**Kick-off: replaceable blade for the pneumatic gate nipper**

Moulding shops with take-out robots nip the gate off each part while the robot holds it. They buy the air-driven nipper body once and blades from the catalogue for years. We need a straight blade for plastic to fit the second-smallest body. Plan on 4,000 a year.

**What it fits**
- Slot for the blade: 7 mm. The blade must measure 7 mm, +0/-0.05.
- Pin through the blade: 4 mm, H7 fit.
- The piston's tapered nose squeezes two tails together with about 200 N each, more if the user raises the pressure. It bears on their outer corners 32 mm behind the pin, 11 mm apart with the jaws shut. The tails end 36 mm behind the pin.
- A nut on the body limits the tip opening to 6 mm.
- The blade must fit either way round.

**What it must do**
- Cut gates of 2.5 mm in soft plastic or 1.5 mm in hard: 300 N at the middle of the edge.
- Leave a stub of no more than 0.2 mm.
- Reach at least 20 mm ahead of the pin, with at least 10 mm of edge.
- Get in beside the runner: no thicker than 4.5 mm along the edge, and no wider than 20 mm ahead of the pin at full opening.
- Weigh no more than 35 g, since the robot carries it.
- Open by itself when the air is released.
- Last ten million cuts, with resharpening. Wear parts may be sold as spares.
- Work on fresh mouldings at up to 100 °C.
- Lose no loose pieces over a mould when it is changed.

**Money and means**
The catalogue price is about 90 euros, so works cost must stay under 30. We are a small cutting-tool works. Dedicated tooling may cost 15,000 euros in all, and we have one skilled fitter, so hand fitting must be done in one visit to the bench.

## Design

**What the cut asks of 7 mm of steel**

I start from the load. A cut of 300 N at mid-edge has to come from about 200 N on each tail, 32 mm behind the pin. If the edge runs from 12 to 24 mm ahead of the pin, its middle is at 18 mm and each tail needs 300 × 18 / 32 = 169 N. A 30 mm reach with the same edge would need 300 × 24 / 32 = 225 N, which the body doesn't promise. A 20 mm reach with 10 mm of edge would start the edge 10 mm from the pin, almost on top of the joint. So the reach is 24 mm and the edge 12 mm.

At 200 N a tail, the edges see 200 × 32 / 18 = 356 N and the pivot carries the sum, about 550 N. I size the joint for that. A user who raises the pressure loads it further, and until the gate is through no stop takes the extra. We must find out the body's highest pressure, and work out levers and pivot at it before release.

The stub limit decides how the edges meet. In a scissor action one jaw lies between the cut and the moulding, so the stub is as long as that jaw is thick. It would have to be a 0.2 mm foil. I let the edges meet head-on instead, with both jaws flat on the back and those backs in one plane. The gate is then cut at the back face itself.

**Two levers in one slot**

Squeezing the tails must close the jaws, so the levers cross at the pin. A box joint, with one lever passing through the other, would guide them well, but it puts three layers into 7 mm and has four sliding faces to grind. A plain half lap has two layers and two sliding faces. With one fitter and a 30 euro cost limit, I take the lap. The blade is 6.96 mm thick, which leaves 0.04 mm to swing in the slot, and each layer is 3.48 mm.

The thinnest neck is in the rear lever, just behind its boss: 3.48 mm thick and 6.3 mm wide. The bending stress there is 200 × 25.4 / (3.48 × 6.3² / 6) = about 220 MPa, well below the yield point of hardened tool steel. That sum leaves out the notch at the shoulder's 0.5 mm root beside the neck, where fatigue over ten million cuts has still to be worked out. The shanks taper from about 6 mm wide to 4.5 mm at the heel. Another 2 mm of width on both would add 2 × 2 × 27 × 7 mm³ of steel, about 6 g, and break the mass limit.

Carbide edges would stay sharp longer, but they need brazing and diamond grinding on every lever. The cost aim rules them out. Both levers are tool steel O1 at 60 HRC, edge and all. Tempered at around 200 °C, it isn't softened by a 100 °C moulding.

The jaw is 3.5 mm thick beyond its root radius and 3.9 mm where the edge begins. Its front falls away toward the tip on a 36 mm radius. A 40° bevel runs down to a honed land of 0.05 mm. Shared evenly, the rated cut puts 300 / (12 × 0.05) = 500 MPa on that land. Behind the edge each head stands back 0.4 mm, so that only the edges meet.

**A pivot with a hole through it**

The body's pin could hold the two levers by itself, but then the blade would fall apart over the mould at each change. A solid rivet leaves no room for the pin, and a nut would stand out of the slot. So I use a hollow shoulder rivet, flush on both faces, with a 4 mm bore for the pin.

Its 6.02 mm seat is pressed into a 6 mm hole in the front lever, and its end is riveted into a 0.7 mm countersink. The rear lever turns on a 7.48 mm journal with 0.02 mm of play, under a flat 9.8 mm head. The straight bearing length is 2.17 mm, so the pressure is 550 / (7.48 × 2.17) = 34 MPa. End play is 0.01 mm. It lets the tips rock by 0.01 × 24 / 9.8 = 0.024 mm, about half the land, so the edges can't miss each other.

The sleeve is turned from C10C and case hardened, except for its last 1.3 mm, which must stay soft for riveting. There the bore opens to 4.2 mm, so riveting doesn't close it on the pin.

**Opening, and stopping at both ends**

A torsion spring round the pivot has no room, because the lap fills the slot. A coil spring between the shanks does fit. I use 0.4 mm piano wire, 3.8 mm outside, 16 mm free, with twelve working coils at about 0.55 N/mm. With the blade shut, the shanks are only 2 mm apart and the spring is 6 mm long when solid, so it needs pockets. At 2.8 mm deep they leave it 2 × (1 + 2.8) = 7.6 mm. They lie 13 mm behind the pin and square to the shanks, so the spring is straight where it is shortest.

Ten million cuts call for wire this thin. From shut to the full 6 mm opening the spring lengthens by 3.2 mm, and its stress swings by 1.17 × 8 × 0.55 × 3.2 × 3.4 / (π × 0.4³) = about 280 MPa. In 0.5 mm wire with nine coils it would swing by about 520 MPa, and such wire bears little more than 350 MPa.

Off the body, nothing in the lap would keep the levers from swinging on until the spring dropped out. A flat under the rear boss therefore lands on a ramp on the front lever's shoulder when each lever is 14.5° from shut. The tips are then 12 mm apart, and the spring is still held at about 13 mm.

On closing, the piston goes on pushing after the gate is through. A 4.5 mm round pad on the front lever's tail takes that surplus, close to where the piston bears. With the edges just touching, it stands 0.35 mm clear of the other tail. I estimate that bending and play use 0.3 mm of this in the rated cut, which is still to be tested. If the gap were smaller than that, the pad would steal force from the cut.

**Making 4,000 pairs**

The levers are drop forged, because the jaw, boss and shank lie on different sides and at different heights, and milling them from bar would turn much of it to chips. The laps lie on opposite faces, so there are two sets of dies. Spread over four years, the whole tooling allowance comes to 15,000 / 16,000, about 1 euro a blade. Outline, lap, jaw and holes are then milled, so no forging draft is left on the working faces. The roots of the shoulders and of the pad have 0.5 mm radii against quench cracks. After hardening, the lap, holes and faces are ground. The pad is part of the lever, which saves a screw.

The spring is cold coiled and stress relieved. The blade has no cable or hose of its own; the air line belongs to the body.

**One visit to the bench**

The fitter pairs a sleeve with a rear lever for end play, oils the laps and crosses the levers. He presses the sleeve in from the back and rivets it. That ends his part, for a blade that came back to him for its spring would need a second visit. The faces, bore, edges and pad are then finished on the pair, on the grinding machines, so the tolerances of the separate pieces don't add up at the edge. Last, at packing, the spring is squeezed, passed between the shanks and let go into its pockets. The user can change it the same way. After each sharpening the jaws close further, so the pad has to be ground back to its gap.

**Check against the brief**

- Slot, pin and tails: met. The blade is 6.96 mm thick with a 4 mm H7 bore. The tails end at 36 mm and are 11 mm across at 32 mm.
- Either way round: met, as both faces are flush.
- 300 N at mid-edge: met on paper. The cut takes 169 N of the 200 N on each tail, squeezing the spring about 2 N more, and friction in the pivot about 8 N at a coefficient of 0.15. Test cuts on both gate sizes are to follow.
- Stub of 0.2 mm: land and rock together make under 0.1 mm. To be tested.
- Reach and edge: met, 24 mm and 12 mm.
- Room beside the runner: met, 3.9 mm thick at the worst place along the edge, and 17 mm wide ahead of the pin at 6 mm opening.
- Mass: met, about 3.9 cm³ of steel, or 31 g.
- Opening by itself: to be tested on the body. The spring still pushes with about 3 N at 6 mm, half of what the 0.5 mm wire would give.
- Ten million cuts: to be tested. At the full 6 mm opening the spring's stress swings by about 280 MPa, below the 350 MPa or so that such wire bears, and it is to be tested at that opening before release. It is sold as a spare. Levers and pivot are to be tested too.
- 100 °C mouldings: met for the edges. How much force the spring loses in the heat is to be tested.
- No loose pieces: met. The levers are riveted together and the spring is held by the opening stop.
- One visit to the bench: met, since the grinding after riveting stays on the machines and the spring goes in at packing, which takes no more skill than the user's own change. Whether the fitter's hours allow the rest for 4,000 a year is to be tested.
- Works cost and tooling: not costed. Both sets of dies have to be priced against the 15,000 euros, and the blade against the 30, before the dies are ordered.

One weak spot stays open. A worn pivot means a new blade, because the rivet can't be undone, so if the pivot wears out before ten million cuts, the sleeve must be made replaceable or its bearing larger. I accept two others. O1 rusts without its film of oil. The tips are only 0.8 mm wide, so hard gates belong at mid-edge.

design.py (build123d, millimetres) builds the pieces and their assembly, and ends with product, the parts list, where each made piece names the folder of its shop programs. Its other words: bodies: what moves as one, the first standing still; joins: how the copies of a body hold; joints: a tree, each at 0 in the pose drawn; stops: copies that meet at the end of a range; springs: their two ends; order: each copy with the way it comes from, and how far; show: about six seconds of the product at work; stands: false if it is held, hung or bolted down; mounted: what a wall, door or bench holds; set: formed after fitting; hosted: borne by the machine named in part_of; part_of: the larger machine; yearly: how many are made in a year; spec: the ratings, loads, sizes and flows of such a product.

FILE: design.py
"""Replaceable blade of a pneumatic gate nipper: two crossed levers, a hollow pivot and a return spring."""

import math

from build123d import *


# A lever is drawn shut and lying on its back: pivot at the origin, edge along +Y, flat back at Z = 0.
# The front lever has its jaw toward -X; the rear lever has the mirrored outline, and its lap on the other face.
FRONT, REAR = 1, -1

# Lever
slot = 7  # the blade slot of the nipper body; the blade is 7 +0 -0.05
slot_play = 0.04  # the blade swings in that slot
thick = slot - slot_play
lap = thick / 2
reach = 24  # pivot to tip
tail = 36  # pivot to tail
boss_r = 8.7
head_half = 7.5
corner_r = 1.3  # inside corners of the outline
edge_break = 0.2
chamfer_run_out = 1.5  # straight chamfers run on past their edges

# Jaw
edge_length = 12
edge_root = reach - edge_length
tip_width = 0.8
flank_start = 7  # the jaw's outer arc leaves the head here
relief = 0.4  # the head stands back from the edge, so that only the edges meet
ledge = 11.2
jaw_thick = 3.5
root_r = 2
crown_r = 36  # the jaw's front falls toward the tip on this radius
bevel_angle = 40
edge_land = 0.05  # the honed flat on which the edges butt; it is wider than the tips can rock
run_out = 10.5  # the bevel ends in a groove that dips under the ledge at the edge
run_out_skew = 10  # the groove rises toward the outer flank
run_out_r = 1
run_out_step = 0.15  # the groove's floor stands this far above the ground bevel

# Lap joint
shoulder = 9.6  # pivot to each slanted shoulder
shoulder_angle = 19
shoulder_r = 1.2  # the outer corner of each shoulder
shoulder_overhang = 0.3  # that radius runs out past the flank
lap_r = 0.5  # the roots of the shoulders and of the stop pad are rounded against quench cracks
level_shoulder = 8.5  # pivot to the shoulder of the front lever's shank

# Opening stop: a flat under the rear boss lands on a ramp of that level shoulder
rear_boss_r = 6.7  # underside of the rear boss, and pivot to its flat
ramp_angle = 20
ramp_top = 0.6  # from the line of the edge
ramp_back = 60  # from there the shoulder falls away to the crotch

# Shank
shank_in = 1
shank_out = 7.8  # abreast of the pivot
shank_taper = 4
shank_chamfer = 0.4
heel_r = 2  # the corner on which the piston's taper bears
tail_angle = 45  # of the tail's bevel, from the level
tail_r = 0.5
pad_d = 4.5
pad_at = 32.7
pad_gap = 0.35  # under the pad when the edges touch; bending and play take 0.3 of it in the rated cut, and the rest is for wear

# Pivot
bore = 4  # H7, for the 4 mm blade pin of the nipper body
bore_chamfer = 0.4
seat_d = 6  # hole in the front lever
journal_d = 7.5  # hole in the rear lever
head_d = 10  # counterbore in the rear lever's back
head_height = 0.8  # the sleeve's flat head lies flush in it
seat_press = 0.02  # the sleeve is pressed into the front lever up to its shoulder
journal_play = 0.02  # between ground faces
head_play = 0.2  # round the head
end_play = 0.01  # under the head; sleeve and rear lever are ground and paired to it
lead_in = 0.3  # at the mouths of the holes, and of the spring pockets
step_r = 0.2  # in the roots of the sleeve's steps and of the counterbore
flare = 0.7  # the sleeve's end is riveted into a countersink and ground flush; it leaves a fine seam round the bore
soft_end = 1.3  # only this much of the sleeve stays soft for riveting
soft_bore = 4.2  # there the bore stands back from the pin, so that riveting leaves the fit alone
drill_point = 140  # at the foot of that wider bore
sleeve_seat_d = seat_d + seat_press
sleeve_journal_d = journal_d - journal_play
sleeve_head_d = head_d - head_play

wire = 0.4  # with twelve working coils, its stress swings by about 280 MPa between shut and the full 6 mm opening
spring_d = 3.8
spring_free = 16
spring_coils = 12
pocket_at = 13  # pivot to the pockets; they are square to the shanks, so the spring is straight when the blade is shut
pocket_d = 4.4
pocket_depth = 2.8  # to a flat floor; shut, the spring is 7.6 long, and 6 when solid
spring_at = 12.1

# Fitted, the tails lie in the piston of the nipper body, whose nut sets the tips to MAX 6 mm.
open_angle = 14.5  # each lever, from shut
working_gap = 6
working_angle = math.degrees(math.asin(working_gap / 2 / reach))
pivot_height = 34.5
spring_height = pivot_height - spring_at

cutting_force = 300  # N at mid-edge, for 2.5 mm of soft plastic or 1.5 mm of hard


def polar(radius, angle):
    return radius * math.cos(math.radians(angle)), radius * math.sin(math.radians(angle))


def on_circle(radius, x):
    return math.sqrt(radius**2 - x**2)


def slope(angle):
    return math.tan(math.radians(angle))


def shank_flank(y):
    return shank_out + y * slope(shank_taper), y


def corner(sketch, point):
    return sketch.vertices().sort_by_distance(point)[0]


def handed(shape, hand):
    return shape if hand == FRONT else shape.mirror(Plane.YZ)


# The shank's outer side: from the boss to the heel, then the bevel to the tail
boss_corner = polar(boss_r, math.degrees(math.acos(shank_out * math.cos(math.radians(shank_taper)) / boss_r)) - shank_taper)
tail_corner = (shank_in, -tail + tail_r - tail_r / slope((90 - tail_angle) / 2))
heel_corner = shank_flank((tail_corner[1] + (shank_out - shank_in) * slope(tail_angle)) / (1 - slope(shank_taper) * slope(tail_angle)))

# In the loose blade the floors of the pockets slant, and the spring bears on them with the rims of its end coils
pocket_floor = shank_in + pocket_depth
spring_fitted = 2 * (pocket_floor / math.cos(math.radians(open_angle)) + (spring_at - spring_d / 2) * slope(open_angle))

# The flat under the rear boss, from sole to toe, and the ramp on which it lies when the blade is open
sole_angle = 270 + ramp_angle - 2 * open_angle
sole = polar(rear_boss_r, sole_angle)
toe = polar(boss_r, sole_angle - math.degrees(math.acos(rear_boss_r / boss_r)))
ramp_drop = rear_boss_r / math.cos(math.radians(ramp_angle))
ramp_foot = ((level_shoulder - ramp_drop) / slope(ramp_angle), -level_shoulder)
ramp_nose = (ramp_top, -ramp_drop - ramp_top * slope(ramp_angle))


def outline(hand):
    """A lever seen from the front."""
    tip = (-tip_width, reach)
    jaw_side = (-head_half, -on_circle(boss_r, head_half))
    crotch = (shank_in, -on_circle(boss_r if hand == FRONT else rear_boss_r, shank_in))
    notch = (-relief, on_circle(boss_r, relief))
    relief_top = (-relief, ledge)
    with BuildSketch() as plan:
        with BuildLine():
            Polyline((0, edge_root), (0, reach), tip)
            TangentArc((-head_half, flank_start), tip, tangent=(0, 1))
            Line((-head_half, flank_start), jaw_side)
            if hand == FRONT:
                RadiusArc(jaw_side, crotch, -boss_r)
            else:
                RadiusArc(jaw_side, toe, -boss_r)
                Line(toe, sole)
                RadiusArc(sole, crotch, -rear_boss_r)
            Polyline(crotch, tail_corner, heel_corner, boss_corner)
            RadiusArc(boss_corner, notch, -boss_r)
            Line(notch, relief_top)
            RadiusArc(relief_top, (0, edge_root), corner_r)
        make_face()
        fillet([corner(plan, crotch), corner(plan, notch)], corner_r)
        fillet(corner(plan, heel_corner), heel_r)
        fillet(corner(plan, tail_corner), tail_r)
    return handed(plan.sketch, hand)


def shoulders(hand):
    """Two blocks on either side of the lap, in which jaw and shank keep their full thickness."""
    far = reach + tail
    jaw_x, shank_x = -head_half - shoulder_overhang, shank_flank(-shoulder)[0] + shoulder_overhang

    def slanted(x, side):
        return x, side * shoulder / math.cos(math.radians(shoulder_angle)) + x * slope(shoulder_angle)

    with BuildSketch() as blocks:
        Polygon(slanted(jaw_x, 1), slanted(head_half, 1), (head_half, far), (jaw_x, far), align=None)
        if hand == FRONT:
            wall = [(shank_x, -level_shoulder), ramp_foot, ramp_nose, (-head_half, ramp_nose[1] - (ramp_top + head_half) * slope(ramp_back))]
        else:
            wall = [slanted(shank_x, -1), slanted(-head_half, -1)]
        Polygon(*wall, (-head_half, -far), (shank_x, -far), align=None)
        fillet(blocks.vertices(), shoulder_r)
    return handed(blocks.sketch, hand)


def jaw_relief():
    """What is taken from the front of the jaw, seen along X: ledge, root radius and crown."""
    crown_start = ledge + root_r
    with BuildSketch() as side:
        with BuildLine():
            root = CenterArc((crown_start, jaw_thick + root_r), root_r, 180, 90)
            crown = CenterArc((crown_start, jaw_thick - crown_r), crown_r, 90, -20)
            Polyline(crown @ 1, ((crown @ 1).X, 2 * thick), (ledge, 2 * thick), root @ 0)
        make_face()
    return side.sketch


def bevel_plane(hand, start, skew=0):
    """Square to the bevel, `start` along the edge: x runs toward the tip, y stands off the bevel."""
    across, down = polar(1, -bevel_angle)
    square = Plane(origin=(0, start, edge_land), x_dir=(0, 1, 0), z_dir=(across, 0, down * hand))
    return Plane(square.location * Rot(Y=-hand * skew))


def pocket_plane(hand):
    """On the inner face of the shank, at the mouth of the spring pocket; z points into it."""
    return Plane(origin=(hand * shank_in, -pocket_at, thick / 2), z_dir=(hand, 0, 0))


def chamfer_along(hand, start, end, level, size):
    """What a 45 degree chamfer takes from a straight edge; it runs out past both ends."""
    start, end = (Vector(hand * x, y, level) for x, y in (start, end))
    with BuildPart() as cut:
        with BuildSketch(Plane(origin=(start + end) / 2, x_dir=(0, 0, 1), z_dir=end - start)):
            RegularPolygon(size, 4)
        extrude(amount=(end - start).length / 2 + chamfer_run_out, both=True)
    return cut.part


def pivot_hole(d, back_chamfer, front_chamfer, z0, z1):
    """Half section of a bore from z0 to z1, with a 45 degree chamfer at each end."""
    r = d / 2
    with BuildSketch(Plane.XZ) as section:
        Polygon((0, z0), (r + back_chamfer, z0), (r, z0 + back_chamfer), (r, z1 - front_chamfer), (r + front_chamfer, z1), (0, z1), align=None)
    return section.sketch


def lever(hand):
    """What the two levers share: outline, lap, jaw, chamfers and spring pocket."""
    with BuildPart() as part:
        # The half with the boss and the shoulders on it, cut to the outline
        with BuildSketch(Plane.XY.offset(lap)):
            Rectangle(reach, 4 * tail)
        extrude(amount=lap, dir=(0, 0, hand))
        with BuildSketch(Plane.XY.offset(lap)):
            add(shoulders(hand))
        extrude(amount=lap, dir=(0, 0, -hand))
        floor = part.faces().filter_by(Plane.XY).group_by(Axis.Z)[1][0]
        fillet(floor.inner_wires().edges(), lap_r)
        extrude(outline(hand), amount=thick, dir=(0, 0, 1), mode=Mode.INTERSECT)

        # Thin jaw, flush with the back
        with BuildSketch(Plane.YZ):
            add(jaw_relief())
        extrude(amount=2 * head_half, both=True, mode=Mode.SUBTRACT)
        chamfer(part.faces().filter_by(Plane.XY).group_by(Axis.Z)[-1].edges(), edge_break)

        # Run-out, then the bevel itself
        with BuildSketch(bevel_plane(hand, run_out, run_out_skew)):
            with Locations((0, run_out_step)):
                RectangleRounded(reach, thick, run_out_r, align=Align.MIN)
        extrude(amount=2 * head_half, both=True, mode=Mode.SUBTRACT)
        with BuildSketch(bevel_plane(hand, edge_root)):
            Rectangle(reach, lap, align=Align.MIN)
        extrude(amount=2 * head_half, both=True, mode=Mode.SUBTRACT)

        # Chamfers along the shank's outer flank and the tail's bevel
        for level in (0, thick):
            add(chamfer_along(hand, boss_corner, heel_corner, level, shank_chamfer), mode=Mode.SUBTRACT)
            add(chamfer_along(hand, heel_corner, tail_corner, level, shank_chamfer), mode=Mode.SUBTRACT)

        # Spring pocket, with a chamfer that keeps its lip off the coils
        with BuildSketch(pocket_plane(hand)):
            Circle(pocket_d / 2)
        extrude(amount=pocket_depth, mode=Mode.SUBTRACT)
        with Locations(pocket_plane(hand)):
            Cone(pocket_d / 2 + lead_in, pocket_d / 2, lead_in, align=(Align.CENTER, Align.CENTER, Align.MIN), mode=Mode.SUBTRACT)
    return part.part


def make_front_lever():
    with BuildPart() as part:
        add(lever(FRONT))
        revolve(pivot_hole(seat_d, lead_in, flare, lap, thick), Axis.Z, mode=Mode.SUBTRACT)

        # Closing stop: it lands on the other tail once the edges carry the rated cut, and takes what the piston gives beyond that.
        # It is ground to its gap on the riveted blade, and again after each sharpening
        with BuildSketch(Plane.YZ.offset(shank_in)):
            with Locations((-pad_at, thick / 2)):
                Circle(pad_d / 2)
        extrude(amount=pad_gap - 2 * shank_in)
        fillet(part.edges(Select.LAST).filter_by(GeomType.CIRCLE).sort_by(Axis.X)[-1], lap_r)
    return part.part


def make_rear_lever():
    with BuildPart() as part:
        add(lever(REAR))

        # Counterbore for the sleeve's head, and the bearing on its journal
        with BuildSketch(Plane.XZ) as counterbore:
            Rectangle(head_d / 2, head_height + end_play, align=Align.MIN)
            fillet(corner(counterbore, (head_d / 2, head_height)), step_r)
        revolve(axis=Axis.Z, mode=Mode.SUBTRACT)
        revolve(pivot_hole(journal_d, lead_in, edge_break, head_height + end_play, lap), Axis.Z, mode=Mode.SUBTRACT)

        # The flat clears the root of the ramp on which it lands
        add(chamfer_along(REAR, toe, sole, lap, lap_r), mode=Mode.SUBTRACT)
    return part.part


def sleeve(end):
    """Hollow shoulder rivet; `end` is the section of its soft end, from the seat round to the bore."""
    inner, head, journal, seat = bore / 2, sleeve_head_d / 2, sleeve_journal_d / 2, sleeve_seat_d / 2
    with BuildPart() as part:
        with BuildSketch(Plane.XZ) as section:
            Polygon(
                (inner, bore_chamfer), (inner + bore_chamfer, 0), (head, 0), (head, head_height - edge_break), (head - edge_break, head_height),
                (journal, head_height), (journal, lap), (seat, lap), *end,
                (soft_bore / 2, thick - soft_end), (inner, thick - soft_end - (soft_bore - bore) / 2 / slope(drill_point / 2)),
                align=None,
            )
            fillet([corner(section, (journal, head_height)), corner(section, (seat, lap))], step_r)
        revolve(axis=Axis.Z)
    return part.part


def make_pivot_sleeve():
    """As riveted: it is tight in the front lever and grips it between shoulder and flare, is free in the rear one, and flush with both."""
    mouth, seat = bore / 2 + bore_chamfer, sleeve_seat_d / 2
    return sleeve([(seat, thick - flare), (seat + flare, thick), (mouth, thick), (soft_bore / 2, thick - mouth + soft_bore / 2)])


def make_spring():
    with BuildPart() as part:
        with BuildSketch():
            Circle(spring_d / 2)
            Circle(spring_d / 2 - wire, mode=Mode.SUBTRACT)
        extrude(amount=spring_fitted)
    return part.part


if __name__ == "__main__":
    upright = Location((0, thick / 2, pivot_height), (90, 0, 0))
    assembly = Compound(children=[
        upright * Rot(Z=open_angle) * make_front_lever(),  # Front lever-1
        upright * Rot(Z=-open_angle) * make_rear_lever(),  # Rear lever-1
        upright * make_pivot_sleeve(),  # Pivot sleeve-1
        Location((-spring_fitted / 2, 0, spring_height), (0, 90, 0)) * make_spring(),  # Spring-1
    ])


def closed_to(angle):
    """Both levers this far from shut."""
    return {"pin": open_angle - angle, "jaws": 2 * (open_angle - angle)}


def spring_seat(hand):
    """The middle of a pocket's floor, with the blade open."""
    seat = Vector(pocket_floor, -pocket_at).rotate(Axis.Z, open_angle)
    return [hand * seat.X, 0, pivot_height + seat.Y]


product = {
    "name": "Air nipper blade",
    "yearly": 4000,
    "pieces": {
        "Front lever": {"folder": "front_lever", "material": "tool steel O1", "finish": "steel"},
        "Rear lever": {"folder": "rear_lever", "material": "tool steel O1", "finish": "steel"},
        # The sleeve is of rivet steel, which hardens only where it is carburised
        "Pivot sleeve": {"folder": "pivot_sleeve", "material": "cold-heading steel C10C", "finish": "steel", "set": True},
        "Spring": {"folder": "spring", "material": "spring steel", "finish": "blackened steel"},
    },
    # The blade turns on the pin of the nipper body, which is sold apart and also holds its drive, an air piston.
    "bodies": {"host": ["Spring-1"], "front lever": ["Front lever-1", "Pivot sleeve-1"], "rear lever": ["Rear lever-1"]},
    "joins": [["Pivot sleeve-1", "Front lever-1", "press"], ["Pivot sleeve-1", "Front lever-1", "stake"]],
    "joints": [
        # The sleeve is free on that pin; the piston's taper keeps each lever to half of the jaws' angle
        {"name": "pin", "type": "hinge", "on": "host", "moves": "front lever", "at": [0, 0, pivot_height], "axis": [0, 1, 0], "range": [0, open_angle], "hosted": True},
        {"name": "jaws", "type": "hinge", "on": "front lever", "moves": "rear lever", "at": [0, 0, pivot_height], "axis": [0, -1, 0], "range": [0, 2 * open_angle]},
    ],
    "stops": [
        {"joint": "jaws", "at": 0, "between": ["Rear lever-1", "Front lever-1"]},  # flat of the rear boss on the ramp
        {"joint": "jaws", "at": 2 * open_angle, "between": ["Rear lever-1", "Front lever-1"]},  # land on land; the pad follows under load
    ],
    "springs": [{"copy": "Spring-1", "from": ["rear lever", spring_seat(REAR)], "to": ["front lever", spring_seat(FRONT)]}],
    "order": [
        {"put": ["Front lever-1"]},
        {"put": ["Rear lever-1"], "from": [0, 1, 0], "travel": 10},
        # Pressed home and riveted, which ends the bench work; then faces, bore, edges and pad are finished on the pair by machine
        {"put": ["Pivot sleeve-1"], "from": [0, 1, 0], "travel": 10},
        # At packing, the spring is squeezed short, passed between the open shanks and let go into both pockets
        {"put": ["Spring-1"], "from": [0, -1, 0], "travel": 10},
    ],
    "show": [
        {"move": closed_to(working_angle), "seconds": 1.4},
        {"move": closed_to(0), "seconds": 0.7},
        {"move": closed_to(working_angle), "seconds": 0.9},
        {"move": closed_to(0), "seconds": 0.7},
        {"move": closed_to(working_angle), "seconds": 0.9},
        {"move": closed_to(open_angle), "seconds": 1.4},
    ],
    "stands": False,
    "mounted": ["Pivot sleeve-1"],  # it hangs on the pin, and is not fast to it
    "part_of": "pneumatic gate nipper",
    "spec": {
        "grams": 35,
        "size": [None, slot, None],
        "loads": [{"joint": "jaws", "newton_metres": cutting_force * (reach - edge_length / 2) / 1000}],
    },
}
